We rent service robots to hotels and need one that carries room-service orders from the front desk to the guest's door, alone and by lift. Our units change hotels often and get shoved, knocked and spilled on.

1. 2,000 a year, at a works cost of no more than €3,500 each.
2. It carries 10 kg in a closed bay of at least 20 litres, with an opening at least 250 mm wide and 280 mm high. The bay's floor lies 450 to 600 mm above the ground. The bay opens only after the guest has typed a code.
3. Outside at most 550 mm wide, 600 mm long and 1,050 mm high; at most 60 kg empty. It must turn round in a lift cabin 1,000 mm wide.
4. At least 1 m/s on carpet and tile, ramps of 1 in 12, and lift sills of 10 mm, also under one wheel only.
5. It stops from full speed within 0.6 m, and before a downward stair.
6. People in front of it and behind it can stop it by hand. With a stop pressed or the power off, one person can wheel it away.
7. A sideways push of 50 N at its top must not overturn it.
8. The bay opens or closes within 4 s and never presses on a hand with more than 50 N.
9. Seven hours on a charge at an average of 90 W. It recharges overnight on our wall docks: two sprung contacts that reach 20 mm out, centred, 141 and 169 mm above the floor, the upper one positive, 29 V and 7 A.
10. Half a litre spilled in the bay, or a glass over the top, must not reach the electronics.
11. One technician changes the battery at the hotel with hand tools in half an hour.
12. The builder is a sheet-metal and plastics shop. It has no welders, and its moulds must open in one straight pull.

---

**Turning in a lift, and six wheels on the floor**

The lift cabin settles the layout. If I put the drive axle 100 mm from the rear of a chassis at the size limit, the front corners swing on (500² + 275²)^0.5 = 571 mm, a circle of over 1,140 mm. With the axle at mid-length, no corner of a 492 by 540 mm robot lies beyond 365 mm. So there are two driven wheels in the middle, steered by their difference in speed, and four bought 63 mm castors.

Six wheels on a stiff frame don't all touch the floor, so each drive wheel slides on two upright guides, 12 mm up and 18 mm down. Four springs of 0.98 N/mm, pressed 42 mm, push down with 165 N. With some 8 kg of wheels and carriers, the tyres carry about 247 N. At the foot of a 1 in 12 ramp the wheels droop about 7 mm, which leaves 220 N. Laden, the robot weighs 60 kg and needs 60 × 9.81 × 0.083 = 49 N, a friction of 0.22.

The springs alone hold the body weakly once a shove has lifted the castors on one side, so a bent bar joins the two carriers. Its rate goes with the fourth power of its diameter. At 3 mm it gives about 1.8 N/mm, and a 10 mm sill under one wheel takes 18 N off the other tyre's 123 N. At 5 mm that would be 139 N, more than the tyre carries, and the body would lean and lift two castors.

Geared motors cost less, but a high-ratio gear can't be pushed by hand. I use gearless hub motors of 5.5 N m, 12 N m at peak, on 165 mm tyres. The ramp takes 49 × 0.0825 / 2 = 2.0 N m a wheel. A 10 mm sill under one wheel takes at most (123 + 20 + 18) N × 39 mm = 6.3 N m. At 139 rpm the robot would do 1.2 m/s; the driver limits it to 116 rpm, or 1 m/s.

Castors climb worse. A 50 mm roller under the nose, 5 mm clear of the floor, meets the sill first and lifts the front castors 4 mm. The 6 mm that remain still ask for about 168 N of push when laden, 0.68 of the tyres' load. That needs a run-up.

**Stopping without falling on its nose**

I put the empty centre of mass 290 mm up and 13 mm ahead of the axle. The front castors touch the floor 143 mm ahead of it, so 490 × 0.130 − 247 × 0.143 = 28 N m hold the tail down. A stop at 1.5 m/s² uses 50 × 1.5 × 0.29 = 22 N m, so the driver's ramp is set there. But 10 kg packed against the door, over the castors, leaves only 28 / (50 × 0.29 + 10 × 0.62) = 1.4 m/s²; the bay needs a stop that keeps such a load back. Four infrared sensors look down at the floor 575 mm beyond the leading castors. From 1.2 m/s a stop would take 1.2² / 3 = 0.48 m and leave 95 mm, only 0.08 s, for reaction. So full speed is the brief's 1 m/s: a stop then takes 1² / 3 = 0.33 m, which leaves 0.24 s.

**Steel low, a slot, a tall body**

With no welders, the frame is bolted plates. The bottom plate is 4 mm steel, where weight helps. The deck, 148 mm above it on posts and guides, is 4 mm aluminium, like the plates under and over the bay. Sheet is cut and folded; threads are tapped or are clinch nuts.

The lidar needs a low, wide view. On the roof it would miss bags on the floor, so it looks out of a 35 mm slot between base and body. A folded 3 mm steel riser at the rear and two slim posts in front carry the body across. Riser and collar hide about 50° behind the scanner, and the cables climb inside them.

**A door that stays inside**

A hinged door swings into the corridor and gets knocked off. A door that slides up needs its own height again above the opening. Even with the floor at 450 mm and an opening of 280 mm it ends at 1,010 mm, so a push at the top gets a longer lever, and its weight hangs over the guest's hands. So the door is a piece of an upright cylinder of 180 mm radius. It turns 110° into the space between bay liner and shell, on a steel arm with two ball bearings above and two rollers in a track below.

A worm gearmotor of 0.25 N m and 85 rpm drives a 22-tooth pinion on a sector of 300 teeth to the circle. That gives about 3 N m and 37° a second, so 3 s a stroke. The worm also locks the door, which saves a separate lock and serves the cost aim. The motor's current is limited to 6 N m, or 33 N at the door's face. Sector and track are moulded acetal and the pinion is brass, so they run dry.

**Skins for hard use**

At 2,000 a year, moulded ABS shells with their screw bosses in one piece beat formed sheet with glued brackets. Base and body each split into a front and a rear half, drawn forward and backward. The flanks are widest 20 mm past the seam, so they have draft in one straight pull. Door, frame and top are black PC-ABS. Foam in the roof's seam and collars in the slot are there to keep spills out, and a tray that lifts out of the bay holds 0.6 litres.

The front stop stands in the roof's right front corner, 937 mm up; on the nose of the base, at 165 mm, it would be too low for someone standing. The left corner is taken by the door's motor. Between the screen's disc and the rounded edge 34 mm of the roof are flat, enough for the switch's sealed flange of 30 mm, and ribs beside it lead the push into the head plate.

One bumper moulding serves both ends. It stands 15 mm ahead of the shells, slides 8 mm against 10 to 20 N and releases two switches. Pressed home, it still shields the dock contacts by 2 mm. It senses contact at creeping speed only; lidar, camera and sonar must stop the robot before that.

**Power, cables, service**

A 24 V, 30 Ah pack lies low in front, with driver and boards behind it. One trunk runs up through the riser and along a rear upright to the head board, clear of the door. The motor leads leave through hollow axles and have a loop for the suspension. Either stop makes the driver brake; after that, relays short the motors. A release button, held down, frees them.

Assembly goes upward from the bottom plate: drives, boards, deck, riser, battery, front base shell, body frame, door, head, then the other shells, skirt and castors. For a new battery, four screws free the rear base shell, two the front one and two the battery stop; the pack is drawn out forward. Once a motor's lead is unplugged and its tie cut, four screws under the carrier release the whole wheel downward.

**Check against the brief**

The model that follows has neither the wheel brakes nor the hand lever that I call for below, and it must not be released without them. How its router calls a lift has to be worked out, and the shells tested against knocks.

1. Cost: not costed; a priced parts list, brakes included, must show €3,500 before release. The worm as lock, one bumper for both ends, four equal legs and bought castors serve it.
2. Bay: met but for software. 10 kg, about 22 litres above the tray, 275 by 310 mm clear, floor at 517 mm. The code is typed on a 7 inch touchscreen in the top; the software that ties the door to it has still to be written.
3. Size: met, 492 by 540 by 937 mm, turning within 730 mm. Mass: met by estimate, 50 kg.
4. Speed and ramp: met, just 1 m/s on the level, and 2.0 of 5.5 N m. Sill: to be tested, with a run-up; failing that, it needs larger castors.
5. Stop: met on the level with the load kept back, 0.33 m, with a friction of 60 × 1.5 / 247 = 0.36; down a ramp, to be tested. Stairs: to be tested, with 0.24 s for reaction.
6. Hand stops: met, one on the back at 855 mm and one in a front corner of the roof. Wheeling away: met while the release button is held; missed with the pack dead or unplugged, because the wheels drag. A hand lever must open the motors' short without power; its switch, its place and its link to the wheel brakes have to be worked out.
7. Push: to be tested. I estimate 72 N to overturn it, but about 30 N already lifts two castors.
8. Door: 3 s, met; 33 N, to be tested.
9. Running time: met on paper with a new pack, 720 Wh / 90 W = 8 h. Worn to 80%, it gives 6.4 h and misses, so it must hold 630 / 0.8 = 790 Wh or be changed at 88%. Both figures leave out the wheel brakes called for below, which may add no more than 720 / 7 − 90 = 13 W even with a new pack, so the average with them is to be measured and the pack sized to it. Charging takes 30 / 7 = 4.3 h plus the tail. The contacts suit the dock: 141 and 169 mm up, the upper one positive, 10 mm inside the bumper for a reach of 20 mm.
10. Spills: the tray holds the half litre on the level only. On a 1 in 12 ramp the liquid tilts 277 / 12 = 23 mm and runs over the rim, 9.5 mm above the tray's floor: a higher rim or a drain is needed. The roof buttons and the rear stop are drawn unsealed and need sealed types; the other seals are to be tested.
11. Battery change: to be tested.
12. Builder: met for welds and moulds, with no welds and no slides. The turned, hobbed and die-cast pieces need other machines or a supplier.

One danger remains. There is no holding brake, so with the motors shorted the robot creeps down a ramp, at an estimated 0.1 m/s on 1 in 12. Each drive wheel needs a spring-applied brake that holds more than 2.0 N m and opens with the release button or the hand lever; it adds cost, needs room and draws power while it is open, and all three have to be worked out.

At 1.5 m/s², an emergency stop down such a ramp would tip the robot onto the nose roller, because the slope uses up 0.8 m/s² of a margin that is only about 1.8 m/s² when laden. So its map has to slow it to 0.4 m/s before it starts down, and a tilt sensor on the motion board eases the driver's ramp to 0.5 m/s², half of the 1.0 m/s² that is left, because a load far forward in the bay takes up some of that. The sensor needs a gyroscope, not yet in the model, so that braking on the level doesn't pass for a slope. The robot then stops in 0.4² / 1.0 = 0.16 m and 0.8 s, before the relays short the motors.

design.py (build123d, millimetres) builds the pieces and their assembly, and ends with product, the parts list, where each made piece names the folder of its shop programs. Its other words: bodies: what moves as one, the first standing still; joins: how the copies of a body hold; joints: a tree, each at 0 in the pose drawn; after: joints that move first; loose: taken away before the rest moves; stops: copies that meet at the end of a range; couples: gears, screws, belts and cables; rolls: how it runs on the floor; springs: their two ends; order: each copy with the way it comes from, and how far; show: about six seconds of the product at work; along: threaded on before the wire is fixed; bends: pressed aside as the other moves; carries: the load of its use; yearly: how many are made in a year; spec: the ratings, loads, sizes and flows of such a product; turn: leaves its place by turning; drives: what moves each axis; tools: tool points with their payload; harnesses: wires and cables with their ends, holds and runs, cut to length. Part 1 of 4:

FILE: design.py
"""Hotel delivery robot: a differential-drive base, a lidar slot, and a body with one bay behind a rotary door."""

import math
from functools import cache

from build123d import *


# ---- Skin. A plan is (half width, half length, front radius, corner radius, flank radius).
BASE_PLAN = (240, 255, 300, 178, 900)
BODY_PLAN = (216, 250, 400, 162, 1150)
BODY_TAPER = (19 / 600, 37 / 600)  # lean of flanks and of front and back
PARTING_LEAN = 20  # each flank's widest line lies this far past the seam, for draft
SHUT_OFF = 3  # least lean of a half shell's edge on which the mould's halves shut
WALL, SEAM, LAP = 3, 0.5, 5
CORNER_R, ROOT_R = WALL / 2, 1  # inside corners of mouldings: between walls, and at the roots of ribs and wells
GATE_POCKET = (6, 4, 0.6)  # room for the stub of a neighbour's gate
FLOAT_HOLE = 5.2  # for M4 screws far apart in a moulding, whose shrinkage scatters
SKIRT_Z, BAND_Z, BASE_Z = (25, 70.8), (48, 74), (75, 265)
CEILING_Z, BODY_Z = (300, 330), (330.5, 912)
BASE_ROUND, CEILING_ROUND, SHOULDER_ROUND = 12, 10, 22
BASE_LIP, TOP_LIP, SKIRT_INSET, SKIRT_LEAD, FLANGE_INSET = 10, 17, 5, 4, 16
BAND_PROUD, BAND_LEAD = 6, 15  # the bumpers stand so far out of the shells, at the flanks and at both ends
ROOF_GAP, ROOF_SEAL_T, COLLAR_H = 1.4, 2, 3  # foam in the roof's seam and collars in the slot keep spills out
SONAR_X, SONAR_Z, SONAR_D = 17, 223, 20
STOP_HOLE, FRONT_STOP_AT = 22.3, (-130, -131)  # on the flat of the roof between the screen's disc and the shoulder
TOP_STOP_Y, TOP_STOP_Z, TOP_STOP_HEAD, LEGEND = 218.5, 855, 40, (60, 1)  # bare mushroom at hand height on the back
DOT_Z, DOT_D, DOT_PITCH, DOT_ROW, DOT_COUNT = 381, 3.2, 11, 7, (28, 5)
FRAME_Z, FRAME_HALF, FRAME_R = (510, 882.5), (149, 156), 45
OPENING_Z, OPENING_HALF, OPENING_R = (519, 836), 139, 36
LIGHT_Z = (882.5, 887.3)
FRAME_LIP_Z, REVEAL_R, DIFFUSER_T = 870, 0.6, 4.5
PEG, PEG_INSET, PEG_XS, PEG_PLAY = (10, 1.3, 2.5), 1.6, (-135, -85, -30, 30, 85, 135), 0.1  # they stand on the frame and hold the diffuser
LEDGE_W, LEDGE_T, LEDGE_RIM, LEDGE_GAP = 3, 1.4, 4, 84  # behind the camera window
CAMERA_WINDOW, WINDOW_RADII, WINDOW_Z = (130, 34), (4, 26), 861.5  # the arch under the light
DISC_R, DISC_Z, DISC_TILT = 150, 920, 2
SCREEN_PANEL, SCREEN_Y = (155, 87), -18  # viewing area of a 7 inch panel
SCREEN, SCREEN_BODY, SCREEN_FLANGE_T = (177, 112), (165, 100, 16), 1.2  # its black flange, and the standard outline of a 7 inch module
SCREEN_RESTS = [(0, -108), (-100, -8), (100, -8), (-106, -110)]  # the last one stands beside the front stop
INLAY, INLAY_R, INLAY_Y = (86, 54, 0.5), 4, 69  # grey plate behind the screen
POD, POD_Y, POD_H, POD_SLOPE = (128, 48), 158, 15, 30
WELL, WELL_Z = (64, 30), 903  # well for the staff's two buttons under the raised cover
BUTTON_PITCH, BUTTON_HOLE, MAGNET_X = 32, 16.2, 42
SLOT_FLOOR_SCREWS = [(side * x, y) for side in (-1, 1) for x, y in ((140, -167), (125, 120))]

# ---- Chassis
PLATE_Z, DECK_Z, FLOOR_Z, BAY_Z, HEAD_Z = (84, 88), (236, 240), (314, 317), (466, 470), (872, 876)
CASTOR_AT, CASTOR_D, CASTOR_TRAIL, CASTOR_HOLES = (110, 165), 63, 22, 45  # their wheels sweep 4 inside the skirt
NOSE_Y, NOSE_Z, NOSE_D = -230, 30, 50  # a roller at each end, 5 clear of the floor: it climbs a sill first, and catches the body when it is shoved
NOSE_PLATE, NOSE_PLATE_Y, NOSE_HOLES = (54, 34), -220, (42, 22)
POST_AT, POST_D, POST_THREAD = (162, 122), 16, 15
SLOT_POSTS, DOWELS, DOWEL = [(-124, -125), (124, -125)], [(-50, 128), (50, 128)], (6, 10)
RISER_HALF, RISER_Y, RISER_FOOT, RISER_ROWS = 70, (30, 170), 28, (45, 100, 155)
LIDAR_Y, LIDAR_HOLES, LIDAR_HEAD = -150, (72, 44), 56
LIDAR_PLATE, LIDAR_PLATE_HOLES, LIDAR_HATCH, LIDAR_HATCH_Y = (120, 62, 4), (104, 44), (88, 96), -135
CEILING_SCREWS = [(x, y) for x in (-125, 125) for y in (-85, 120)]
BASE_TONGUES = [(100, -205, DECK_Z[1] + 0.3), (88, -212, PLATE_Z[0] - WALL - 0.3)]  # x, y of the tip, underside
BRACKET_AT, BRACKET_W, BRACKET_PITCH, BRACKET_DROP = (197, -140), 26, 13, 24
PANEL_Y, PANEL_HALF, PANEL_FOOT_Z = 227, 100, 104
PANEL_SCREWS = [(-88, 212), (88, 212)]
BASE_WELLS = [(x, z) for x in (-85, 85) for z in (116, 212)]
BLOCK, BLOCK_DEPTH, BLOCK_Z, BLOCK_Y, BLOCK_HOLES = (124, 70), 16, 155, 254, (104, 50)
CONTACT, CONTACT_PITCH, CONTACT_HOLES = (100, 12, 6), 28, 64
BATTERY, BATTERY_Y, BATTERY_PLAY, BATTERY_HANDLE = (200, 130, 108), -120, 1, (100, 24, 20)
RAIL, RAIL_AT, RAIL_HOLES, COUNTERSINK = (20, 140, 6), (55, -126), [(0, -50), (0, 50)], 12  # the heads lie 1.5 under the pack
PAD, PAD_R, PAD_T, PAD_FREE, PAD_Z = (140, 28), 4, 4.2, 6, 181
BATTERY_STOP_T, BATTERY_STOP_LAP, EAR_H, EAR_Z = 2, 20, 20, 176
HAT_HALF, HAT_FOOT, HAT_SCREW_X = 103, 21, 116
GUARD_ROWS, SHELF_ROWS = (-199, -67), (85, 199)
SHELF_Y, SHELF_Z = (58, 206), 138
DRIVER, DRIVER_Y, DRIVER_HOLES = (150, 97, 31), 138, (142, 60)
POWER_BOARD, POWER_AT = (116, 120), (-37, 142)
MOTION_BOARD, MOTION_AT = (66, 120), (62, 142)
BRAKE_BOARD, BRAKE_AT = (78, 56), (0, 2)
HEAD_BOARD, HEAD_AT, TRUNK_HEADER = (110, 70), (-10, 50), (-40, 26)
BOARD_T, BOARD_EDGE, STANDOFF_L = 1.6, 5, 8

# ---- Bumper
BUMPER_TRAVEL, BUMPER_SWING, BUMPER_GAP, BUMPER_EDGE, BUMPER_FLANGE = 8, 1.2, 5, -220, 22
NOSE_GUIDE, WING_GUIDE, GUIDE_BOSS = (42, -232), (198, -114), 9
BUMPER_GUIDES = [(side * x, y) for x, y in (NOSE_GUIDE, WING_GUIDE) for side in (-1, 1)]
BUMPER_SPRING_X, BUMPER_SPRING_Y, BUMPER_SPRING_D, BUMPER_WIRE = 64, (-236, -206), 8, 0.7
FINGER, FINGER_RIB, FINGER_RAMP, FINGER_X, FINGER_Y = (10, 3), (2.6, 8), (6, 12), 156, -154
TYRE_RELIEF = 14  # of the flanges round each tyre, of which the bumper's stroke and swing take 8
SWITCH, SWITCH_HOLES, SWITCH_TIP, SWITCH_REACH, SWITCH_PRESS, SWITCH_SOCKET = (28, 16, 7), [(-11, -5), (11, 5)], 4, 14, 2.2, 11.5

# ---- Drive wheels and suspension
TRACK, TYRE_D, TYRE_W = 370, 165, 46
RING_D, RING_BORE, RING_W, RING_PCD, RING_SCREWS, RING_THREAD = 132, 116, 40, 124, 6, 8
MAGNET_W, MAGNET_SHOULDER = 24, (113, 5)
COVER_T, HUB_BEARING, HUB_BEARING_AT, HUB_FLOAT = 3.5, (17, 35, 10), 14, 0.2  # bearing 6003
AXLE_END, AXLE_D, AXLE_FLAT, AXLE_BORE, STATOR_SEAT, STATOR_W = -77, 16, 7, 9, 20, 22
AXLE_PLAY, JOURNAL_D = 0.04, 16.99  # the standing inner rings slide on g6 journals
KEY, KEY_AT, KEY_FLOOR, LEAD_PORT, LEAD_PORT_AT, LEAD_ROOT = (5, 10), 5, 7, 7.5, -7, 28  # key to DIN 6885
STATOR_D, STATOR_SLOTS, SPIGOT_L, SPIGOT_PLAY, LEAD_SEAL, PORT_GROMMET = 109, 27, 2.5, 0.06, (5, 8), (6, 6)
GUIDE_X, GUIDE_Y, GUIDE_D, GUIDE_PLAY, BUSH_D, BUSH_L = 132, 35, 12, 0.08, 14, 15
CARRIER, CARRIER_Z, STEM_W, CLAMP_HOLES, CLAMP_T, CLAMP_THREAD = (48, 94), (110, 172), 44, (28, 30), 8, 14
BUMP, DROOP, SPRING_D, SPRING_WIRE, SPRING_COILS, SPRING_PRELOAD, REBOUND_D = 12, 18, 22, 1.6, 8, 42, 20  # the tyres carry half of the empty robot
BAR_D, BAR_BEND, BAR_Z, BAR_ARM, BAR_ARM_X, BAR_TIP_X = 3, 12, 100, 38, 94, 119  # about as stiff as one wheel's two springs
BAR_BUSH, BAR_SEAT_DEPTH = (4.5, 6), 16  # wrapped bush 3 x 4.5 x 6 to ISO 3547; the bar's tip floats in the hole behind it
BAR_BLOCK, BAR_BLOCK_X, BAR_BLOCK_HOLES, BAR_SLIDE, BAR_PLAY = (10, 33), 76, [(0, -11.5), (0, 11.5)], 5, 0.2

# ---- Body frame and bay
LEG_X, LEG_Y, LEG_W, UPRIGHT_Y, TAB_L, TAB_HOLE, TAB_PITCH = 80, 205, 50, 175, 24, 14, 22
PILLAR_AT, PILLAR, PILLAR_THREAD = (167, -116), 12, 14
PILLAR_SCREW_Z, LEG_BOSS_Z, LEG_SCREW_Z, UPRIGHT_SCREW_Z = (730, 835), 415, 365, (640, 830)
TRAY_HALF, TRAY_BACK, TRAY_R, TRAY_RIBS, TRAY_RIM, TRAY_LEAN, TRAY_T = 131, 82, 173, 5, 12, 6, 2.5
LINER, LINER_Z, LINER_BACK, LINER_R, LINER_GAP = (274, 326), 506, 88, 24, 4  # the door passes the mouth with that gap, and the back corners with 6
LINER_SCREWS = [(x, y) for x in (-85, 85) for y in (-120, -35, 50)]
COMPUTER, COMPUTER_Y, COMPUTER_HOLES = (150, 110, 48), -100, (166, 80)
ROUTER, ROUTER_AT, ROUTER_HOLES = (66, 90, 26), (145, 10), 104
SPEAKER_X, SPEAKER_Y, SPEAKER_HOLES = 26, -212, [(-16, 24), (16, 24)]
CAMERA, CAMERA_LENS_Z, CAMERA_HOLES = (90, 24, 27), 21, [(-22.5, 13.5), (22.5, 13.5)]
CAMERA_Y, CAMERA_TILT, CAMERA_RISE = -167, 37, 2  # it sees the floor from 0.35 m to 6 m ahead of the bumper
CAMERA_BRACKET, CAMERA_FOOT_HOLES = (60, 19, 24), [(-12, 12), (12, 12)]
CLIFF, CLIFF_HOLES, CLIFF_BRACKET, CLIFF_FOOT_HOLES = (26, 12, 14), [(-8, 7), (8, 7)], (28, 19, 17), [(-7, 12), (7, 12)]
CLIFF_AT, CLIFF_SPLAY, CLIFF_TILT, CLIFF_RISE = (148, 94), 15, 27, 4  # each beam meets the floor 575 beyond the castors and 105 outside the tyres; a stop from full speed takes 333
CLIFF_HATCH, CLIFF_PORT, CLIFF_PORT_Y = (30, 42), (20, 28), -55
BUSHING_HOLE, PLUG_HOLE, TIE_BRIDGE = 32, 13, 4.4
TRUNK_AT, LIDAR_WAY, POWER_WAY, DATA_WAY = (0, 135), (0, 80), (-58, 130), (-96, 128)

# ---- Door and its drive
DOOR_Y, DOOR_R, DOOR_Z, DOOR_HALF, DOOR_SWING, DOOR_GAP = -22, 180, (486, 862), 55, 110, 2
DOOR_FLANGE_R, ARM_Z, ARM_SCREW_R, ARM_SCREW_ANGLES = 157, (850, 854), 165, (-42, -14, 14, 42)
ROLLER_R, ROLLER_ANGLE, ROLLER, ROLLER_PLAY = 166, 40, (4, 13, 5), 0.6
TRACK_T, TRACK_SCREW_R, TRACK_SCREW_ANGLES = 2.5, 149, (-38, 8, 55, 102, 148)
MODULE, SECTOR_TEETH, PINION_TEETH, SECTOR_HALF, BACKLASH, MESH_PLAY = 1, 300, 22, 60, 0.15, 0.25
PINION_ANGLE, PINION_Z, TOOTH_W, PINION_HUB, SET_SCREW_Z, MOTOR_SHAFT = 54, 855, 8, (15, 16), 12.5, 6
SECTOR_SCREW_R, SECTOR_SCREW_ANGLES, SECTOR_SPOKE = 138, (-52, -18, 18, 52), (18, 64)
SPINDLE_BEARING, SPINDLE_PCD, SPINDLE_THREAD, HOUSING_PCD = (12, 28, 8), 27, 10, 47
SPINDLE_PILOT, SPINDLE_FLANGE, HOUSING_DS, HOUSING_FLANGE, HOUSING_L = 2.5, 6, (58, 36, 23), 4, 19
GEARMOTOR_HOLES = [(x, y) for x in (-14, 14) for y in (-11, 31)]
STRIKER_T, BUFFER_R, BUFFER_D, BUFFER_L, DOOR_SWITCH_R = 3, 80, 12, 8, 112

PITCH = {3: 0.5, 4: 0.7, 5: 0.8, 6: 1.0}
CLINCH = {4: (5.4, 7.9, 2), 5: (6.4, 8.7, 2), 6: (8.7, 11, 4)}  # hole, body and height of each clinch nut
SLEEVE, WASHER = (6, 4.1), (9, 4.3, 0.8)  # for M4 screws that pass through plastic or rubber
SUNK_HEAD = 8.96  # ISO 10642 M4
LEAD_IN, EDGE_BREAK, PRESS = 0.5, 0.4, 0.02
AXLE_Z = TYRE_D / 2
UP = (Align.CENTER, Align.CENTER, Align.MIN)
DOWN = (Align.CENTER, Align.CENTER, Align.MAX)
DOOR_AXIS = Pos(0, DOOR_Y)
DISC = Plane(Pos(0, DOOR_Y, DISC_Z) * Rot(DISC_TILT, 0, 0))


# ======== Shared features


def slope(degrees):
    return math.tan(math.radians(degrees))


def corners(x, y, at=(0, 0)):
    return [(at[0] + i * x, at[1] + j * y) for j in (-1, 1) for i in (-1, 1)]


def pattern(pitch, at=(0, 0)):
    return corners(pitch[0] / 2, pitch[1] / 2, at)


def board_holes(size, at=(0, 0)):
    return corners(size[0] / 2 - BOARD_EDGE, size[1] / 2 - BOARD_EDGE, at)


def polar(radius, angle, y=0):
    """A point at an angle from straight ahead, toward +x."""
    return (radius * math.sin(math.radians(angle)), y - radius * math.cos(math.radians(angle)))


def level(z):
    return Plane.XY.offset(z)


def frontal(y):
    """An upright plane at y that looks forward; its x and y are the robot's x and z."""
    return Plane.XZ.offset(-y)


def taper(start, way, length, d, draft):
    """A round pin from start along way that widens by draft degrees a side."""
    return Solid.make_cone(d / 2, d / 2 + length * slope(draft), length, Plane(start, z_dir=way))


def drafted(plane, size, radius, height, draft, at=(0, 0)):
    """A round-cornered block on plane that narrows by draft degrees over its height."""
    less = abs(height) * slope(draft)
    with BuildPart() as block:
        for rise, inset in ((0, 0), (height, less)):
            with BuildSketch(plane.offset(rise)), Locations(at):
                RectangleRounded(size[0] - 2 * inset, size[1] - 2 * inset, max(radius - inset, 0.3))
        loft(ruled=True)
    return block.part


def oblong(a, b, front, corner, flank):
    """Eight tangent arcs; the part ahead of y = 0 is the front half of a plan."""
    b += PARTING_LEAN
    side, nose = Vector(a - flank, 0), Vector(0, b - front)
    apart, way = (nose - side).length, (nose - side).normalized()
    along = ((flank - corner) ** 2 - (front - corner) ** 2 + apart**2) / (2 * apart)
    centre = side + way * along + Vector(-way.Y, way.X) * math.sqrt((flank - corner) ** 2 - along**2)
    p, q = (centre + (centre - c).normalized() * corner for c in (side, nose))
    mid = centre + ((p + q) / 2 - centre).normalized() * corner
    at = lambda v, i, j: (v.X * i, v.Y * j + PARTING_LEAN)
    with BuildSketch() as outline:
        with BuildLine():
            for i in (1, -1):
                ThreePointArc(at(p, i, 1), (a * i, PARTING_LEAN), at(p, i, -1))
                ThreePointArc(at(q, 1, i), (0, b * i + PARTING_LEAN), at(q, -1, i))
                for j in (1, -1):
                    ThreePointArc(at(p, i, j), at(mid, i, j), at(q, i, j))
        make_face()
    return outline.sketch


def base_sizes(inset, lead=0):
    return [size - inset + (lead if k == 1 else 0) for k, size in enumerate(BASE_PLAN)]


def body_sizes(z, inset):
    across, along = (rate * (z - CEILING_Z[0]) for rate in BODY_TAPER)
    return [size - inset - (along if k == 1 else across) for k, size in enumerate(BODY_PLAN)]


def plan(sizes):
    with BuildSketch() as outline:
        add(oblong(*sizes))
        split(bisect_by=Plane.XZ)
        mirror(about=Plane.XZ)
    return outline.sketch.faces()[0]


def seam_lead(sizes, past=0):
    """The strip ahead of the seam in which a plan's flanks lean less than SHUT_OFF, with straight sides that lean more; it runs past the seam by past."""
    half, flank, lean = sizes[0], sizes[4], math.radians(SHUT_OFF)
    reach, far = flank * math.sin(lean) - PARTING_LEAN, half - flank * (1 - math.cos(lean))
    near = far + (reach + past) * slope(SHUT_OFF + 0.2)
    return Face(Wire.make_polygon([(near, past), (-near, past), (-far, -reach), (far, -reach)]))


def roof_opening(sizes, z, past):
    """The opening that two half shells leave in their roof, from z upward; past is for the front half, whose tongue reaches beyond the seam."""
    with BuildPart() as field:
        with BuildSketch(level(z)):
            add(plan(sizes))
            add([seam_lead(sizes, past), Rot(0, 0, 180) * seam_lead(sizes)])
        extrude(amount=60, dir=(0, 0, 1))
    return field.part


def base_slab(z0, inset0, z1, inset1, lead=0, edge=0):
    """A slice with the base's plan, longer by lead at each end, whose sides lean from one inset to the other; edge rounds its top."""
    with BuildPart() as slab:
        loft([level(z) * oblong(*base_sizes(inset, lead)) for z, inset in ((z0, inset0), (z1, inset1))], ruled=True)
        if edge:
            fillet(slab.edges().group_by(Axis.Z)[-1], edge)
        split(bisect_by=Plane.XZ)
        mirror(about=Plane.XZ)
    return slab.part


@cache
def base_skin(inset=0, bottom=BASE_Z[0]):
    with BuildPart() as skin:
        extrude(level(bottom) * oblong(*base_sizes(inset)), BASE_Z[1] - inset - bottom, dir=(0, 0, 1))
        fillet(skin.edges().group_by(Axis.Z)[-1], BASE_ROUND - inset)
        split(bisect_by=Plane.XZ)
        mirror(about=Plane.XZ)
    return skin.part


@cache
def body_skin(inset=0, bottom=BODY_Z[0]):
    with BuildPart() as skin:
        loft([level(z) * oblong(*body_sizes(z, inset)) for z in (bottom, BODY_Z[1] - inset)], ruled=True)
        fillet(skin.edges().group_by(Axis.Z)[-1], SHOULDER_ROUND - inset)
        split(bisect_by=Plane.XZ)
        mirror(about=Plane.XZ)
    return skin.part


def ceiling_skin(inset, top):
    """The dish under the body; it flares one degree toward its seam."""
    with BuildPart() as skin:
        loft([level(z) * oblong(*body_sizes(CEILING_Z[1], inset + (CEILING_Z[1] - z) * slope(1))) for z in (CEILING_Z[0] + inset, top)], ruled=True)
        fillet(skin.edges().group_by(Axis.Z)[0], CEILING_ROUND - inset)
        split(bisect_by=Plane.XZ)
        mirror(about=Plane.XZ)
    return skin.part


def black_front(inset, z0=FRAME_Z[0] - 1, z1=BODY_Z[1] + 10):
    """The field of the front that frame, light and brow take up, between two heights."""
    top = BODY_Z[1] + 20
    with BuildPart() as field:
        with BuildSketch(frontal(-100)) as outline:
            low, high = (half - inset for half in FRAME_HALF)
            Polygon((-low, FRAME_Z[0] + inset), (low, FRAME_Z[0] + inset), (high, top), (-high, top), align=None)
            fillet(outline.vertices().group_by(Axis.Y)[0], FRAME_R - inset)
            with Locations((0, (z0 + z1) / 2)):
                Rectangle(400, z1 - z0, mode=Mode.INTERSECT)
        extrude(amount=170)
    return field.part


def black_top(inset, past=0):
    """The field of the roof that the top cover takes up."""
    return roof_opening(body_sizes(BODY_Z[1], TOP_LIP + inset), BODY_Z[1] - 12, past)


def doorway(grow):
    """The opening in the door frame, which widens toward the guest; it ends under the liner's roof, which shuts off the door's drive."""
    size = (2 * (OPENING_HALF + grow), OPENING_Z[1] - OPENING_Z[0] + 2 * grow)
    return drafted(frontal(-125), size, OPENING_R + grow, 130, -1.5, (0, sum(OPENING_Z) / 2))


def well_hollow(floor, way, length):
    """The room for a screw's head and key, rounded at its floor."""
    with BuildPart() as hollow:
        add(taper(floor, way, length, 11.5, 1.5))
        fillet(hollow.edges().filter_by(GeomType.CIRCLE).sort_by(SortBy.RADIUS)[0], ROOT_R)
    return hollow.part


def screw_wells(places, skin):
    """Wells sunk from behind down to (x, y, z) on the frame: their walls, and their hollows with the screw holes."""
    walls = [taper(p, (0, 1, 0), 70, 16, 1.5) & skin for p in places]
    hollows = [well_hollow((x, y + WALL, z), (0, 1, 0), 70) + taper((x, y - 1, z), (0, 1, 0), 5, 4.5, 1) for x, y, z in places]
    return walls, hollows


def half_shell(skin, front):
    """Half of a skin as a wall, with the tongue (front) or the rebate (rear) of the lap joint."""
    bottom = skin().bounding_box().min.Z - 5
    with BuildPart() as shell:
        add(skin())
        if front:
            split(bisect_by=frontal(LAP))
            add(Solid.make_box(600, 20, 1000, Plane((-300, -SEAM / 2, 0))) - skin(1.7, bottom), mode=Mode.SUBTRACT)
        else:
            split(bisect_by=frontal(SEAM / 2), keep=Keep.BOTTOM)
            add(Solid.make_box(600, 20, 1000, Plane((-300, LAP + SEAM - 20, 0))) & skin(1.4, bottom), mode=Mode.SUBTRACT)
        add(skin(WALL, bottom), mode=Mode.SUBTRACT)
    return shell.part


def spring_pocket(x, y, z, way, reach):
    """A three-sided seat on level z for a bumper spring that ends at y and leaves toward way."""
    height = PLATE_Z[0] - 0.4 - z
    block = drafted(level(z), (BUMPER_SPRING_D + 5, reach + 2.2), 1, height, 1, (x, y + way * (reach - 2.2) / 2))
    return block - drafted(level(z), (BUMPER_SPRING_D + 0.6, 20), 0.5, height + 1, -0.5, (x, y + way * 10))


# ======== Skin pieces


def base_mouth(inset, past=0):
    """The field of the base's top that the slot floor takes up."""
    return roof_opening(base_sizes(BASE_LIP + inset), BASE_Z[1] - 8, past)


def base_shell(front):
    with BuildPart() as shell:
        add(half_shell(base_skin, front))
        add(base_mouth(0, 2 * LAP if front else 0), mode=Mode.SUBTRACT)
    return shell.part


def base_bosses():
    """Where the bosses of the front base shell end on their brackets."""
    return [(side * BRACKET_AT[0], BRACKET_AT[1], DECK_Z[0] - BRACKET_DROP) for side in (-1, 1)]


def make_front_base_shell():
    nose = -BASE_PLAN[1]
    with BuildPart() as shell:
        add(base_shell(front=True))
        for x, y, z in BASE_TONGUES:  # they slide over the deck and under the bottom plate
            add([drafted(frontal(y), (20, WALL - 0.25), 0.5, 50, -0.5, (side * x, z + WALL / 2)) & base_skin(1) for side in (-1, 1)])
        add([taper(p, (0, -1, 0), 70, 8.4, 0.6) & base_skin(1) for p in base_bosses()])
        add([taper(p, (0, -1, 0), 70, 3.35, -0.5) & base_skin(WALL + 0.5) for p in base_bosses()], mode=Mode.SUBTRACT)
        for x in (-SONAR_X, SONAR_X):
            add(taper((x, nose + 4.2, SONAR_Z), (0, -1, 0), 2.6, SONAR_D + 5, 10))
            add(taper((x, nose + 1.4, SONAR_Z), (0, -1, 0), 3, SONAR_D + 0.6, 3), mode=Mode.SUBTRACT)
        with BuildSketch(frontal(nose + 10)):
            with Locations((-SONAR_X, SONAR_Z), (SONAR_X, SONAR_Z)):
                Circle(SONAR_D / 2 - 1.5)
        extrude(amount=12, mode=Mode.SUBTRACT)
    return shell.part


def make_rear_base_shell():  # window for the charging contacts, vents and screw wells
    walls, hollows = screw_wells([(x, PANEL_Y, z) for x, z in BASE_WELLS], base_skin(1))
    with BuildPart() as shell:
        add(base_shell(front=False))
        add(walls)
        fillet(shell.edges(Select.NEW), ROOT_R)
        add(hollows, mode=Mode.SUBTRACT)
        with BuildSketch(frontal(BASE_PLAN[1] + 5)):
            with Locations((0, BLOCK_Z)):
                RectangleRounded(BLOCK[0] + 2, BLOCK[1] + 2, 9)
            with Locations((-125, 170), (125, 170)), GridLocations(0, 10, 1, 7):
                SlotOverall(36, 4)
        extrude(amount=70, mode=Mode.SUBTRACT)
    return shell.part


def make_slot_floor():
    under = BASE_Z[1] - WALL
    neck, middle = (2 * RISER_HALF + 20, RISER_Y[1] - RISER_Y[0] + 20), (0, sum(RISER_Y) / 2)
    with BuildPart() as floor:
        add(base_slab(under, BASE_LIP + SEAM, BASE_Z[1], BASE_LIP + SEAM + 0.1))
        for size, at in (((1.8, 330), (-108, 0)), ((1.8, 330), (108, 0)), ((420, 1.8), (0, 0)), ((380, 1.8), (0, -105))):  # ribs
            add(drafted(level(under), size, 0.5, -5, 1, at))
        add(drafted(level(BASE_Z[1]), neck, 16, CEILING_Z[0] - SEAM - BASE_Z[1], 1, middle))  # collar round the riser
        fillet(floor.faces().filter_by(Plane.XY).filter_by_position(Axis.Z, BASE_Z[1] - 0.1, BASE_Z[1] + 0.1)[0].inner_wires().edges(), CORNER_R)
        add(drafted(level(under - 1), [s - 2 * WALL for s in neck], 13, 40, 1, middle), mode=Mode.SUBTRACT)
        for x, y in SLOT_FLOOR_SCREWS:
            add(taper((x, y, DECK_Z[1]), (0, 0, 1), under - DECK_Z[1], 16, 1.5))
            fillet(floor.edges(Select.LAST).filter_by(GeomType.CIRCLE).sort_by(Axis.Z)[-1], ROOT_R)
            add(well_hollow((x, y, DECK_Z[1] + WALL), (0, 0, 1), 30), mode=Mode.SUBTRACT)
        for (x, y), d in (*((at, POST_D + 6) for at in SLOT_POSTS), ((0, LIDAR_Y), LIDAR_HEAD + 2)):
            add(taper((x, y, BASE_Z[1]), (0, 0, 1), COLLAR_H, d + 4.5, -2))
            add(taper((x, y, BASE_Z[1]), (0, 0, 1), COLLAR_H, d, 2), mode=Mode.SUBTRACT)
            extrude(level(under) * holes({d: [(x, y)]}), WALL, mode=Mode.SUBTRACT)
        extrude(level(DECK_Z[1]) * holes({FLOAT_HOLE: SLOT_FLOOR_SCREWS}), WALL, mode=Mode.SUBTRACT)
    return floor.part


def make_slot_ceiling():
    inside = CEILING_Z[0] + WALL
    with BuildPart() as dish:
        add(ceiling_skin(0, CEILING_Z[1]))
        add(ceiling_skin(WALL, CEILING_Z[1] + 1), mode=Mode.SUBTRACT)
        for size, at in (((1.8, 330), (-108, 0)), ((1.8, 330), (108, 0)), ((390, 1.8), (0, 0)), ((350, 1.8), (0, -105))):  # ribs
            add(drafted(level(inside), size, 0.5, 6, 1, at))
        for x, y in CEILING_SCREWS:  # bosses under the floor plate
            add(taper((x, y, FLOOR_Z[0]), (0, 0, -1), FLOOR_Z[0] - inside, 8.4, 1))
            add(taper((x, y, FLOOR_Z[0]), (0, 0, -1), FLOOR_Z[0] - inside, 3.35, -0.5), mode=Mode.SUBTRACT)
        with BuildSketch(level(CEILING_Z[0])):
            with Locations(SLOT_POSTS):
                Circle(POST_D / 2 + 1)
            with Locations((0, sum(RISER_Y) / 2)):
                RectangleRounded(2 * RISER_HALF + 4, RISER_Y[1] - RISER_Y[0] + 4, 3)
            with Locations([foot * Pos(0, CLIFF_PORT_Y, -FLOOR_Z[1]) for foot in CLIFF_FEET]):  # the cliff sensors look out through the slot
                RectangleRounded(*CLIFF_PORT, 5)
        extrude(amount=WALL, mode=Mode.SUBTRACT)
    return dish.part


def bumper_room(inset, edge):
    """What the flanges of skirt and bumper leave open; their pads reach back to y = edge."""
    with BuildSketch() as room:
        add(plan(base_sizes(inset)))
        for turn in (Rot(), Rot(0, 0, 180)):
            with Locations(turn * Pos(0, edge - 25)):
                Rectangle(300, 50, mode=Mode.SUBTRACT)
            with Locations([turn * Pos(side * (WING_GUIDE[0] + 12), WING_GUIDE[1] - 2.5) for side in (-1, 1)]):
                RectangleRounded(45, 28, 8, mode=Mode.SUBTRACT)
        RectangleRounded(NOSE_PLATE[0] + 4, NOSE_PLATE[1] + 2 * (BUMPER_TRAVEL - 2 - NOSE_PLATE_Y), 9)
        with GridLocations(TRACK, 0, 2, 1):
            RectangleRounded(TYRE_W + 2 * TYRE_RELIEF, TYRE_D + 2 * TYRE_RELIEF, 12)
    return room.sketch


def make_skirt():
    low, top = SKIRT_Z
    under = top - WALL
    with BuildPart() as skirt:
        add(base_slab(low, SKIRT_INSET + 0.5, top, SKIRT_INSET, SKIRT_LEAD))
        add(base_slab(low - 1, SKIRT_INSET + 2.9, under, SKIRT_INSET + 3.4, SKIRT_LEAD, CORNER_R), mode=Mode.SUBTRACT)
        with BuildSketch(level(under)):
            add(bumper_room(FLANGE_INSET, BUMPER_SPRING_Y[1] + 5))
        extrude(amount=WALL, mode=Mode.SUBTRACT)
        add([drafted(level(low - 1), (36, 30), 1, 36, 2, (0, end * (NOSE_Y - 16))) for end in (1, -1)], mode=Mode.SUBTRACT)  # notches for the rollers
        for end in (1, -1):  # guide bosses and spring seats for both bumpers
            for x, y in BUMPER_GUIDES:
                add(taper((x, end * y, top), (0, 0, 1), PLATE_Z[0] - top, GUIDE_BOSS, -0.5))
                add(taper((x, end * y, PLATE_Z[0]), (0, 0, -1), PLATE_Z[0] - under, FLOAT_HOLE, 0.5), mode=Mode.SUBTRACT)
            add([spring_pocket(x, end * BUMPER_SPRING_Y[1], top, -end, 3.5) for x in (-BUMPER_SPRING_X, BUMPER_SPRING_X)])
    return skirt.part


def switch_finger(x):
    """A ribbed finger on a tab of the bumper's flange. Its ramp pushes the switch's lever aside as the skirt is raised into place."""
    top, knee, (run, rise) = BAND_Z[1], PLATE_Z[1] + SWITCH[2], FINGER_RAMP
    with BuildPart() as finger:
        with Locations((x, FINGER_Y + FINGER_RIB[1] + 1, top)):
            Box(FINGER[0] + 4, 50, WALL, align=(Align.CENTER, Align.MAX, Align.MAX))
        add(drafted(level(top), FINGER, 0.8, knee + rise - top, 0.5, (x, FINGER_Y + FINGER[1] / 2)))
        split(bisect_by=level(knee + rise / 4), keep=Keep.BOTTOM)
        add(drafted(level(top), FINGER_RIB, 0.6, knee + rise - top, 0.5, (x, FINGER_Y + FINGER_RIB[1] / 2 + 0.5)))
        with BuildSketch(Plane.YZ.offset(x)):
            Polygon((FINGER_Y, knee), (FINGER_Y + 2 * run, knee + 2 * rise), (FINGER_Y, knee + 2 * rise), align=None)
        extrude(amount=FINGER[0], both=True, mode=Mode.SUBTRACT)
    return finger.part


def make_bumper():
    """It floats: a blow on the nose pushes it back along two slots, and one on a corner or flank swings it about them."""
    low, top = BAND_Z
    under, ahead = top - WALL, Pos(0, BAND_PROUD - BAND_LEAD)
    sway, stroke = ((WING_GUIDE[k] - NOSE_GUIDE[k]) * slope(BUMPER_SWING) for k in (1, 0))
    with BuildPart() as bumper:
        add(ahead * base_slab(low, 0.6 - BAND_PROUD, top, -BAND_PROUD))
        add(ahead * base_slab(low - 1, 3 - BAND_PROUD, under, 3.4 - BAND_PROUD, edge=CORNER_R), mode=Mode.SUBTRACT)
        split(bisect_by=Plane((0, -BUMPER_GAP, top), z_dir=(0, -1, slope(1))))
        with BuildSketch(level(under)):  # flange with guide slots and windows
            add(bumper_room(BUMPER_FLANGE, BUMPER_EDGE))
            with Locations([(x, y - BUMPER_TRAVEL / 2) for x, y in BUMPER_GUIDES[:2]]):
                SlotOverall(GUIDE_BOSS + BUMPER_TRAVEL + 0.05, GUIDE_BOSS + 0.5, rotation=90)
            with Locations([(x, y + (stroke - BUMPER_TRAVEL) / 2) for x, y in BUMPER_GUIDES[2:]]):
                RectangleRounded(GUIDE_BOSS + 2 * sway + 0.1, GUIDE_BOSS + BUMPER_TRAVEL + stroke + 0.5, GUIDE_BOSS / 2)
        extrude(amount=WALL, mode=Mode.SUBTRACT)
        for side in (-1, 1):  # spring seats, and fingers that hold the switches in until a blow draws them away
            add(spring_pocket(side * BUMPER_SPRING_X, BUMPER_SPRING_Y[0], top, 1, 12))
            add(switch_finger(side * FINGER_X))
    return bumper.part


def front_bosses():
    """Where the bosses of the front shell end: on the legs and on the pillars."""
    legs = [(side * LEG_X, -LEG_Y, LEG_BOSS_Z) for side in (-1, 1)]
    pillars = [(side * PILLAR_AT[0], PILLAR_AT[1] - PILLAR / 2, z) for side in (-1, 1) for z in PILLAR_SCREW_Z]
    return legs + pillars


def rear_wells():
    return [(side * LEG_X, y, z) for side in (-1, 1) for y, z in ((LEG_Y, LEG_SCREW_Z), *((UPRIGHT_Y, z) for z in UPRIGHT_SCREW_Z))]


def make_front_body_shell():
    bosses = front_bosses()
    with BuildPart() as shell:
        add(half_shell(body_skin, front=True))
        add(black_top(0, 2 * LAP), mode=Mode.SUBTRACT)
        add(black_front(0), mode=Mode.SUBTRACT)
        add([taper(p, (0, -1, 0), 70, 8.4, 0.6) & body_skin(1) for p in bosses])
        add([taper(p, (0, -1, 0), 70, 3.35, -0.5) & body_skin(WALL + 0.5) for p in bosses], mode=Mode.SUBTRACT)
        with BuildSketch(frontal(-170)):  # dotted band: sound and cooling air
            for row in range(DOT_COUNT[1]):
                with Locations((0, DOT_Z + (row - DOT_COUNT[1] // 2) * DOT_ROW)), GridLocations(DOT_PITCH, 0, DOT_COUNT[0] - row % 2, 1):
                    Circle(DOT_D / 2)
        extrude(amount=90, mode=Mode.SUBTRACT)
    return shell.part


def stop_pad(inset):
    """The flat, round emboss that carries the top stop."""
    return taper((0, TOP_STOP_Y - inset, TOP_STOP_Z), (0, -1, 0), 10, LEGEND[0] + 2 - 2 * inset, 5)


def make_rear_body_shell():  # screw wells, vents and the pad of the top stop
    walls, hollows = screw_wells(rear_wells(), body_skin(1))
    with BuildPart() as shell:
        add(half_shell(body_skin, front=False))
        add(black_top(0), mode=Mode.SUBTRACT)
        add(walls)
        fillet(shell.edges(Select.NEW), ROOT_R)
        add(hollows, mode=Mode.SUBTRACT)
        add(stop_pad(0) - body_skin(1))
        add(stop_pad(WALL), mode=Mode.SUBTRACT)
        extrude(frontal(TOP_STOP_Y) * holes({STOP_HOLE: [(0, TOP_STOP_Z)]}), WALL, mode=Mode.SUBTRACT)
        with BuildSketch(frontal(BODY_PLAN[1])), Locations((0, DOT_Z + 20)), GridLocations(50, 10, 2, 7):
            SlotOverall(42, 4)
        extrude(amount=30, mode=Mode.SUBTRACT)
    return shell.part


def diffuser_pegs(play):
    with BuildSketch() as stripes, Locations([(x, 0) for x in PEG_XS]):
        Rectangle(PEG[0] + 6 * play, BODY_PLAN[1], align=(Align.CENTER, Align.MAX))
    with BuildPart() as pegs:
        with BuildSketch(level(FRAME_Z[1] - 0.5)):
            add(plan(body_sizes(FRAME_Z[1], PEG_INSET - play)))
            add(plan(body_sizes(FRAME_Z[1], PEG_INSET + PEG[1] + play)), mode=Mode.SUBTRACT)
            add(stripes.sketch, mode=Mode.INTERSECT)
        extrude(amount=PEG[2] + 0.5 + 2 * play, dir=(0, 0, 1))
    return pegs.part


def window_rebate():
    """The camera's port, less the ledge that the window is bonded on; the ledge breaks off over the lenses, and a pocket in the sill takes the window's gate."""
    view = Solid.make_box(LEDGE_GAP, 100, CAMERA_WINDOW[1], Plane((-LEDGE_GAP / 2, -250, WINDOW_Z)))
    pocket = drafted(frontal(-212), GATE_POCKET[:2], 0.5, 8, -1, (0, WINDOW_Z - (CAMERA_WINDOW[1] - GATE_POCKET[1]) / 2 - GATE_POCKET[2] - 0.3))
    return camera_port(0) + pocket - (body_skin(WALL + 0.05) - camera_port(-LEDGE_W) - view)


def make_door_frame():
    with BuildPart() as frame:
        add(body_skin() & black_front(SEAM, z1=FRAME_Z[1]))
        add(body_skin(WALL), mode=Mode.SUBTRACT)
        add((doorway(WALL) & body_skin(1)) - DOOR_AXIS * Solid.make_cylinder(DOOR_R + DOOR_GAP, BODY_Z[1]))
        fillet(frame.edges(Select.NEW), REVEAL_R)
        border = black_front(-6, FRAME_Z[0] - 7, FRAME_LIP_Z) - black_front(2.5)  # lip bonded behind the white shell
        add((body_skin(WALL - 0.5) & black_front(SEAM - 0.1, z1=FRAME_LIP_Z + 1)) - black_front(2.7) - body_skin(WALL + 1))
        add((body_skin(WALL + 0.05) & border) - body_skin(WALL + 1.8))
        add(doorway(0), mode=Mode.SUBTRACT)
        add((body_skin(WALL - 0.5) & camera_port(LEDGE_RIM) & black_front(SEAM, z1=FRAME_Z[1])) - body_skin(WALL + LEDGE_T))
        add(window_rebate(), mode=Mode.SUBTRACT)
        add(diffuser_pegs(0))
    return frame.part


def make_light_diffuser():
    with BuildPart() as diffuser:
        add(body_skin() & black_front(SEAM, *LIGHT_Z))
        add(body_skin(DIFFUSER_T), mode=Mode.SUBTRACT)
        add(diffuser_pegs(PEG_PLAY), mode=Mode.SUBTRACT)
    return diffuser.part


def make_light_strip():
    with BuildPart() as strip:
        add(body_skin(DIFFUSER_T + 0.05) & black_front(8, *LIGHT_Z))
        add(body_skin(DIFFUSER_T + 1.7), mode=Mode.SUBTRACT)
    return strip.part


def camera_port(grow):
    with BuildPart() as port:
        for y, more in ((-195, grow), (-225, grow + 30 * slope(1))):
            with BuildSketch(frontal(y)) as arch:
                with Locations((0, WINDOW_Z)):
                    Rectangle(*(s + 2 * more for s in CAMERA_WINDOW))
                for end, radius in zip((0, -1), WINDOW_RADII):
                    fillet(arch.vertices().group_by(Axis.Y)[end], radius + more)
        loft(ruled=True)
    return port.part


def make_camera_window():  # black, clear to infrared
    with BuildPart() as window:
        add(body_skin() & camera_port(-0.1))
        add(body_skin(WALL), mode=Mode.SUBTRACT)
    return window.part


def screen_disc(inset):
    """The round, tilted plateau that carries the screen."""
    cone = DISC * taper((0, 0, -inset), (0, 0, -1), 24, 2 * (DISC_R - 0.7 * inset), 20)
    return cone & Solid.make_box(400, 400, 40, Plane((-200, DOOR_Y - 200, BODY_Z[1] - inset - 1)))


def top_bosses():
    return [(side * x, y) for side in (-1, 1) for x, y in ((165, 15), (132, 118))]


def black_cap(inset):
    """The field of roof and brow together."""
    return black_top(inset) + black_front(inset, z0=LIGHT_Z[1] + 0.2)


def roof_seal():
    with BuildPart() as strip:
        add(body_skin())
        add(body_skin(WALL, BODY_Z[0] - 5), mode=Mode.SUBTRACT)
        add(black_cap(ROOF_GAP - ROOF_SEAL_T), mode=Mode.INTERSECT)
        add(black_cap(ROOF_GAP), mode=Mode.SUBTRACT)
    return strip.part


def make_top_cover():
    roof, under = BODY_Z[1], BODY_Z[1] - WALL
    with BuildPart() as cover:
        add(body_skin())
        add(body_skin(WALL, BODY_Z[0] - 5), mode=Mode.SUBTRACT)
        add(black_cap(ROOF_GAP), mode=Mode.INTERSECT)
        add(screen_disc(0))
        fillet(cover.edges(Select.NEW), CORNER_R)
        add(screen_disc(WALL), mode=Mode.SUBTRACT)
        fillet([e for e in cover.edges().filter_by(GeomType.CIRCLE) if DISC_R - WALL < e.radius < DISC_R + 0.01], 2.5)
        add(drafted(DISC.offset(-WALL), [s + 5 for s in SCREEN], 6, -1, 30, (0, SCREEN_Y)))
        add(drafted(DISC.offset(-SCREEN_FLANGE_T), [s + 0.6 for s in SCREEN], 4.3, 3, -4, (0, SCREEN_Y)), mode=Mode.SUBTRACT)
        add(drafted(DISC.offset(-6), [s + 2 for s in SCREEN_BODY[:2]], 2, 6, -3, (0, SCREEN_Y)), mode=Mode.SUBTRACT)
        add(drafted(DISC.offset(-INLAY[2]), [s + 0.6 for s in INLAY[:2]], INLAY_R + 0.3, 2, -4, (0, INLAY_Y)), mode=Mode.SUBTRACT)
        add(drafted(level(WELL_Z - WALL), [s + 5 for s in WELL], 12.5, roof - WELL_Z + 0.5, -2, (0, POD_Y)))
        fillet(cover.edges(Select.NEW), CORNER_R)
        add(drafted(level(WELL_Z), WELL, 10, 10, -2, (0, POD_Y)), mode=Mode.SUBTRACT)
        fillet(cover.edges(Select.LAST).group_by(Axis.Z)[0], CORNER_R)
        with BuildSketch(level(WELL_Z)), Locations((0, POD_Y)), GridLocations(BUTTON_PITCH, 0, 2, 1):
            Circle(BUTTON_HOLE / 2)
        extrude(amount=-WALL, mode=Mode.SUBTRACT)
        with BuildSketch(level(roof)), Locations((-MAGNET_X, POD_Y), (MAGNET_X, POD_Y)):
            Circle(5.1 / 2)
        extrude(amount=-1.5, mode=Mode.SUBTRACT)
        add(drafted(level(roof), GATE_POCKET[:2], 1, -GATE_POCKET[2], 5, (0, POD_Y + POD[1] / 2 - 1)), mode=Mode.SUBTRACT)  # under the button cover's gate
        extrude(level(under) * holes({STOP_HOLE: [FRONT_STOP_AT]}), WALL, mode=Mode.SUBTRACT)
        for x, y in top_bosses():
            add(taper((x, y, HEAD_Z[1]), (0, 0, 1), under - HEAD_Z[1] + 0.5, 8.4, 0.6))
            add(taper((x, y, HEAD_Z[1]), (0, 0, 1), under - HEAD_Z[1] - 0.5, 3.35, -0.5), mode=Mode.SUBTRACT)
        for x, y in SCREEN_RESTS:  # crossed ribs lead a hand's weight into the head plate
            root = DISC_Z - WALL + 0.5 + (y - DOOR_Y) * slope(DISC_TILT)
            add([drafted(level(root), size, 0.8, HEAD_Z[1] - root, 0.5, (x, y)) for size in ((12, 2), (2, 12))])
    return cover.part


def make_top_inlay():
    with BuildPart() as inlay:
        with BuildSketch():
            RectangleRounded(*INLAY[:2], INLAY_R)
        extrude(amount=INLAY[2])
    return inlay.part


def pod(inset):
    across = inset / math.cos(math.radians(POD_SLOPE))
    with BuildPart() as hump:
        add(drafted(Plane.XY, [s - 2 * across for s in POD], 20 - across, POD_H - inset, POD_SLOPE))
        fillet(hump.edges().group_by(Axis.Z)[-1], 8 - inset)
    return hump.part


def make_button_cover():
    with BuildPart() as cover:
        add(pod(0))
        add(pod(2), mode=Mode.SUBTRACT)
        for x in (-MAGNET_X, MAGNET_X):  # magnet seats
            add(taper((x, 0, 0), (0, 0, 1), POD_H - 1.8, 7, 1))
            add(taper((x, 0, 0), (0, 0, 1), POD_H - 2, 4.6, -1), mode=Mode.SUBTRACT)
            with Locations((x, 0)):
                Cylinder(5.1 / 2, 1.5, align=UP, mode=Mode.SUBTRACT)
    return cover.part

def fan(inner, outer, start, end):
    """A piece of a ring between two angles from straight ahead."""
    with BuildSketch() as ring:
        with BuildLine():
            for radius in (inner, outer):
                ThreePointArc(polar(radius, start), polar(radius, (start + end) / 2), polar(radius, end))
            for angle in (start, end):
                Line(polar(inner, angle), polar(outer, angle))
        make_face()
    return ring.sketch


def radial(angle):
    """The upright plane through the z axis at that angle; its x is the radius."""
    return Plane(Rot(0, 0, angle - 90) * Plane.XZ.location)


def make_door(drilled=True):
    low, top = DOOR_Z
    inner, hang = DOOR_R - WALL, ARM_Z[0]
    root, tip = 0.13, 0.22  # one degree of draft on the flanges
    with BuildPart() as door:
        with BuildSketch(radial(-DOOR_HALF)) as section:
            Polygon((DOOR_R, low - root), (DOOR_R, top), (inner, top), (inner, hang + root), (DOOR_FLANGE_R, hang - tip), (DOOR_FLANGE_R, hang - WALL + tip),
                    (inner, hang - WALL - root), (inner, low + WALL + root), (DOOR_FLANGE_R, low + WALL - tip), (DOOR_FLANGE_R, low + tip), (inner, low - root), align=None)
            for z, radius in ((hang + root, ROOT_R), (hang - WALL - root, ROOT_R), (low + WALL + root, CORNER_R)):
                fillet(section.vertices().sort_by_distance((inner, z))[0], radius)
        revolve(axis=Axis.Z, revolution_arc=2 * DOOR_HALF)
        if drilled:
            with Locations([(*polar(ARM_SCREW_R, a), hang - WALL / 2) for a in ARM_SCREW_ANGLES]):
                Hole(4.5 / 2, WALL)
            with Locations([(*polar(ROLLER_R, a), low + WALL / 2) for a in (-ROLLER_ANGLE, ROLLER_ANGLE)]):
                Hole(4.1 / 2, WALL)
    return door.part


# ======== Plates, brackets, rubber pieces and springs

CASTORS = corners(*CASTOR_AT)
CASTOR_SCREWS = [p for at in CASTORS for p in pattern((CASTOR_HOLES, CASTOR_HOLES), at)]
POSTS = corners(*POST_AT)
GUIDES = [(side * GUIDE_X, y) for side in (1, -1) for y in (-GUIDE_Y, GUIDE_Y)]
RISER_FEET = [(side * (RISER_HALF + RISER_FOOT / 2 + 2), y) for side in (-1, 1) for y in RISER_ROWS]
RISER_TOP = [(side * (RISER_HALF - 20), y) for side in (-1, 1) for y in RISER_ROWS]
GUARD_SCREWS, SHELF_SCREWS = ([(side * HAT_SCREW_X, y) for side in (-1, 1) for y in rows] for rows in (GUARD_ROWS, SHELF_ROWS))
SHELF_STANDOFFS = board_holes(POWER_BOARD, POWER_AT) + board_holes(MOTION_BOARD, MOTION_AT)
BRAKE_STANDOFFS = board_holes(BRAKE_BOARD, BRAKE_AT)
NOSE_SCREWS = [p for end in (1, -1) for p in pattern(NOSE_HOLES, (0, end * NOSE_PLATE_Y))]
CLIFF_FEET = [Rot(0, 0, turn) * Pos(side * CLIFF_AT[0], -CLIFF_AT[1], FLOOR_Z[1]) * Rot(0, 0, side * CLIFF_SPLAY) for turn in (0, 180) for side in (-1, 1)]
CLIFF_SEAT = Rot(CLIFF_TILT, 0, 0) * Pos(0, 0, CLIFF_RISE)
CLIFFS = [foot * CLIFF_SEAT for foot in CLIFF_FEET]  # front right, front left, rear left, rear right
BAR_BLOCKS = [Pos(side * BAR_BLOCK_X, BAR_SLIDE / 2 - BAR_ARM, BAR_Z) for side in (1, -1)]
RAILS = [Pos(side * RAIL_AT[0], RAIL_AT[1], PLATE_Z[1]) for side in (-1, 1)]
BATTERY_ENDS = [BATTERY_Y + end * (BATTERY[1] / 2 + PAD_T) for end in (-1, 1)]  # the faces of stop and lip
GUARD_TOP = PLATE_Z[1] + RAIL[2] + BATTERY[2] + BATTERY_PLAY + 2
EAR_SCREWS = [(side * HAT_SCREW_X, EAR_Z) for side in (-1, 1)]
CAMERA_FOOT, CAMERA_SEAT = Pos(0, CAMERA_Y, HEAD_Z[1]), Rot(CAMERA_TILT, 0, 0) * Pos(0, 0, CAMERA_RISE)
TAB_HOLES = [(k * TAB_PITCH / 2, -TAB_HOLE) for k in (-1, 1)]
TAB_XS = [side * LEG_X + x for side in (-1, 1) for x, _ in TAB_HOLES]
LEG_SCREWS = [(x, end * (LEG_Y - TAB_HOLE)) for end in (-1, 1) for x in TAB_XS]
UPRIGHT_SCREWS = [(x, UPRIGHT_Y - TAB_HOLE) for x in TAB_XS]
PILLARS = [(side * PILLAR_AT[0], PILLAR_AT[1]) for side in (-1, 1)]
ROUTER_SCREWS = [(ROUTER_AT[0], ROUTER_AT[1] + end * ROUTER_HOLES / 2) for end in (-1, 1)]
HOUSING_SCREWS = [polar(HOUSING_PCD / 2, a, DOOR_Y) for a in (45, 135, 225, 315)]
SPINDLE_SCREWS = [polar(SPINDLE_PCD / 2, a) for a in (0, 120, 240)]
PINION_DISTANCE = MODULE * (SECTOR_TEETH + PINION_TEETH) / 2 + MESH_PLAY
PINION_AT = polar(PINION_DISTANCE, PINION_ANGLE, DOOR_Y)
DOOR_OPEN = DOOR_AXIS * Rot(0, 0, DOOR_SWING)
BRACKETS = [Pos(x, y, DECK_Z[0]) for x, y, _ in base_bosses()]
BRACKET_HOLES = [(k * BRACKET_PITCH / 2, TAB_HOLE) for k in (-1, 1)]
SPEAKERS = [Pos(side * SPEAKER_X, SPEAKER_Y, FLOOR_Z[1]) for side in (-1, 1)]
BUMPER_SWITCHES = [Rot(0, 0, turn) * Pos(x + SWITCH_TIP, FINGER_Y - SWITCH_REACH + SWITCH_PRESS, PLATE_Z[1]) * Rot(0, 0, 180) for turn in (0, 180) for x in (-FINGER_X, FINGER_X)]
DOOR_SWITCHES = [end * Pos(side * (STRIKER_T / 2 + SWITCH_REACH - SWITCH_PRESS), -DOOR_SWITCH_R, HEAD_Z[0] - SWITCH[2]) * Rot(0, 0, -90 * side)
                 for end, side in ((DOOR_AXIS, -1), (DOOR_OPEN, 1))]


def spots(places, points=((0, 0),)):
    """Where points of a piece lie in plan at each of its places."""
    return [tuple((place * Pos(*p)).position)[:2] for place in places for p in points]


ELECTRONICS_SCREWS = pattern(COMPUTER_HOLES, (0, COMPUTER_Y)) + ROUTER_SCREWS + spots(SPEAKERS, SPEAKER_HOLES)
BUFFERS = spots([end * Pos(side * (STRIKER_T + BUFFER_D - 0.2) / 2, -BUFFER_R) for end, side in ((DOOR_AXIS, -1), (DOOR_OPEN, 1))])


def holes(table):
    """A sketch of circles from {diameter: centres}. Diameters of 3, 4, 5 and 6 are tapped."""
    with BuildSketch() as circles:
        for d, centres in table.items():
            with Locations(centres):
                Circle(d / 2)
    return circles.sketch


def folded(points, t):
    """The section of a sheet that lies t to the left of a line with sharp corners; its inner bend radius is t."""
    line = [Vector(p) for p in points]
    ways = [(b - a).normalized() for a, b in zip(line, line[1:])]
    lefts = [Vector(), *(Vector(-w.Y, w.X) * t for w in ways), Vector()]
    other = [p + (before + after) / (1 + before.dot(after) / t**2) for p, before, after in zip(line, lefts, lefts[1:])]
    with BuildSketch() as section:
        Polygon(*line, *other[::-1], align=None)
        for k in range(1, len(line) - 1):
            outer, inner = (line[k], other[k]) if ways[k - 1].cross(ways[k]).Z > 0 else (other[k], line[k])
            fillet(section.vertices().sort_by_distance(outer)[0], 2 * t)
            fillet(section.vertices().sort_by_distance(inner)[0], t)
    return section.sketch


def hat(half, foot, z0, z1, t):
    inner = half - t
    return folded([(-half - foot, z0), (-inner, z0), (-inner, z1 - t), (inner, z1 - t), (inner, z0), (half + foot, z0)], t)


def make_bottom_plate(chamfered=True):
    with BuildPart() as plate:
        with BuildSketch(level(PLATE_Z[0])):
            add(plan(base_sizes(10)))
            with GridLocations(TRACK, 0, 2, 1):
                RectangleRounded(TYRE_W + 12, TYRE_D + 10, 5, mode=Mode.SUBTRACT)
            with GridLocations(2 * GUIDE_X, 0, 2, 1):  # carriers and the arms of the anti-roll bar
                RectangleRounded(2 * (GUIDE_X - BAR_ARM_X + 8), STEM_W + 6, 5, mode=Mode.SUBTRACT)
            with Locations((0, 6)), GridLocations(2 * BAR_BLOCK_X, 0, 2, 1):  # motor leads
                RectangleRounded(40, STEM_W - 6, 8, mode=Mode.SUBTRACT)
            with Locations(corners(FINGER_X, FINGER_Y + (FINGER_RIB[1] + BUMPER_TRAVEL - 1) / 2)):
                RectangleRounded(FINGER[0] + 6, FINGER_RIB[1] + BUMPER_TRAVEL + 6, 2, mode=Mode.SUBTRACT)
            add(holes({
                CLINCH[6][0]: CASTOR_SCREWS,
                6.6: GUIDES,  # the carriers set the guides before these are tightened
                6.2: POSTS,
                4.2: BRAKE_STANDOFFS,
                4: GUARD_SCREWS + SHELF_SCREWS + pattern(DRIVER_HOLES, (0, DRIVER_Y)) + NOSE_SCREWS + [(x, end * y) for x, y in BUMPER_GUIDES for end in (1, -1)]
                + spots(BAR_BLOCKS, BAR_BLOCK_HOLES) + spots(RAILS, RAIL_HOLES),
                3: spots(BUMPER_SWITCHES, SWITCH_HOLES),
            }), mode=Mode.SUBTRACT)
        extrude(amount=PLATE_Z[1] - PLATE_Z[0])
        if chamfered:  # hands and motor leads meet the outline and the windows
            chamfer([edge for face in plate.faces().filter_by(Plane.XY) for edge in face.edges() if not edge.is_closed], EDGE_BREAK)
    return plate.part


def make_deck():
    with BuildPart() as deck:
        with BuildSketch(level(DECK_Z[0])):
            add(plan(base_sizes(12)))
            with Locations((0, LIDAR_HATCH_Y)):  # the lidar comes out downward
                RectangleRounded(*LIDAR_HATCH, 5, mode=Mode.SUBTRACT)
            add(holes({
                CLINCH[6][0]: RISER_FEET,
                6.6: GUIDES,
                6.2: POSTS + SLOT_POSTS,
                4: SLOT_FLOOR_SCREWS + PANEL_SCREWS + spots(BRACKETS, BRACKET_HOLES) + pattern(LIDAR_PLATE_HOLES, (0, LIDAR_Y)),
                BUSHING_HOLE: [TRUNK_AT],
            }), mode=Mode.SUBTRACT)
        extrude(amount=DECK_Z[1] - DECK_Z[0])
    return deck.part


def make_lidar_plate():
    with BuildPart() as plate:
        with BuildSketch():
            RectangleRounded(*LIDAR_PLATE[:2], 5)
            add(holes({4.5: pattern(LIDAR_PLATE_HOLES), 3: pattern(LIDAR_HOLES)}), mode=Mode.SUBTRACT)
        extrude(amount=LIDAR_PLATE[2])
    return plate.part


def make_shell_bracket():
    with BuildPart() as bracket:
        with BuildSketch(Plane.YZ):
            add(folded([(TAB_L, 0), (0, 0), (0, -BRACKET_DROP - 9)], 3))
        extrude(amount=BRACKET_W / 2, both=True)
        extrude(holes({4.5: BRACKET_HOLES}), -3, mode=Mode.SUBTRACT)
        extrude(frontal(0) * holes({4.8: [(0, -BRACKET_DROP)]}), -3, mode=Mode.SUBTRACT)
    return bracket.part


def make_battery_guard():
    """A tunnel that is open in front: with the base shells and the battery stop off, the pack is drawn out along its rails."""
    roof, back, front = GUARD_TOP - 2, BATTERY_ENDS[1] - 6, BATTERY_ENDS[0] + 6
    with BuildPart() as guard:
        with BuildSketch(level(EAR_Z)):  # ears for the battery stop
            add(folded([(HAT_HALF - 2, front + 4), (HAT_HALF - 2, BATTERY_ENDS[0]), (HAT_HALF + HAT_FOOT, BATTERY_ENDS[0])], 2))
        extrude(amount=EAR_H / 2, both=True)
        mirror(about=Plane.YZ)
        with BuildSketch(frontal(back)):
            add(hat(HAT_HALF, HAT_FOOT, PLATE_Z[1], GUARD_TOP, 2))
        extrude(amount=back - front)
        with BuildSketch(Plane.YZ):  # lip behind the pack
            add(folded([(BATTERY_Y, roof), (BATTERY_ENDS[1], roof), (BATTERY_ENDS[1], PAD_Z - PAD[1] / 2 - 1)], 2))
        extrude(amount=PAD[0] / 2 + 2, both=True)
        with BuildSketch(level(PLATE_Z[1])), Locations([(x, y - 7) for x, y in GUARD_SCREWS[::2]]):  # the feet reach past the castors
            Rectangle(2 * (HAT_HALF + HAT_FOOT - HAT_SCREW_X), 30, align=(Align.CENTER, Align.MIN))
        extrude(amount=2)
        extrude(level(PLATE_Z[1]) * holes({4.5: GUARD_SCREWS}), 2, mode=Mode.SUBTRACT)
        extrude(frontal(BATTERY_ENDS[0]) * holes({CLINCH[4][0]: EAR_SCREWS}), -2, mode=Mode.SUBTRACT)
    return guard.part
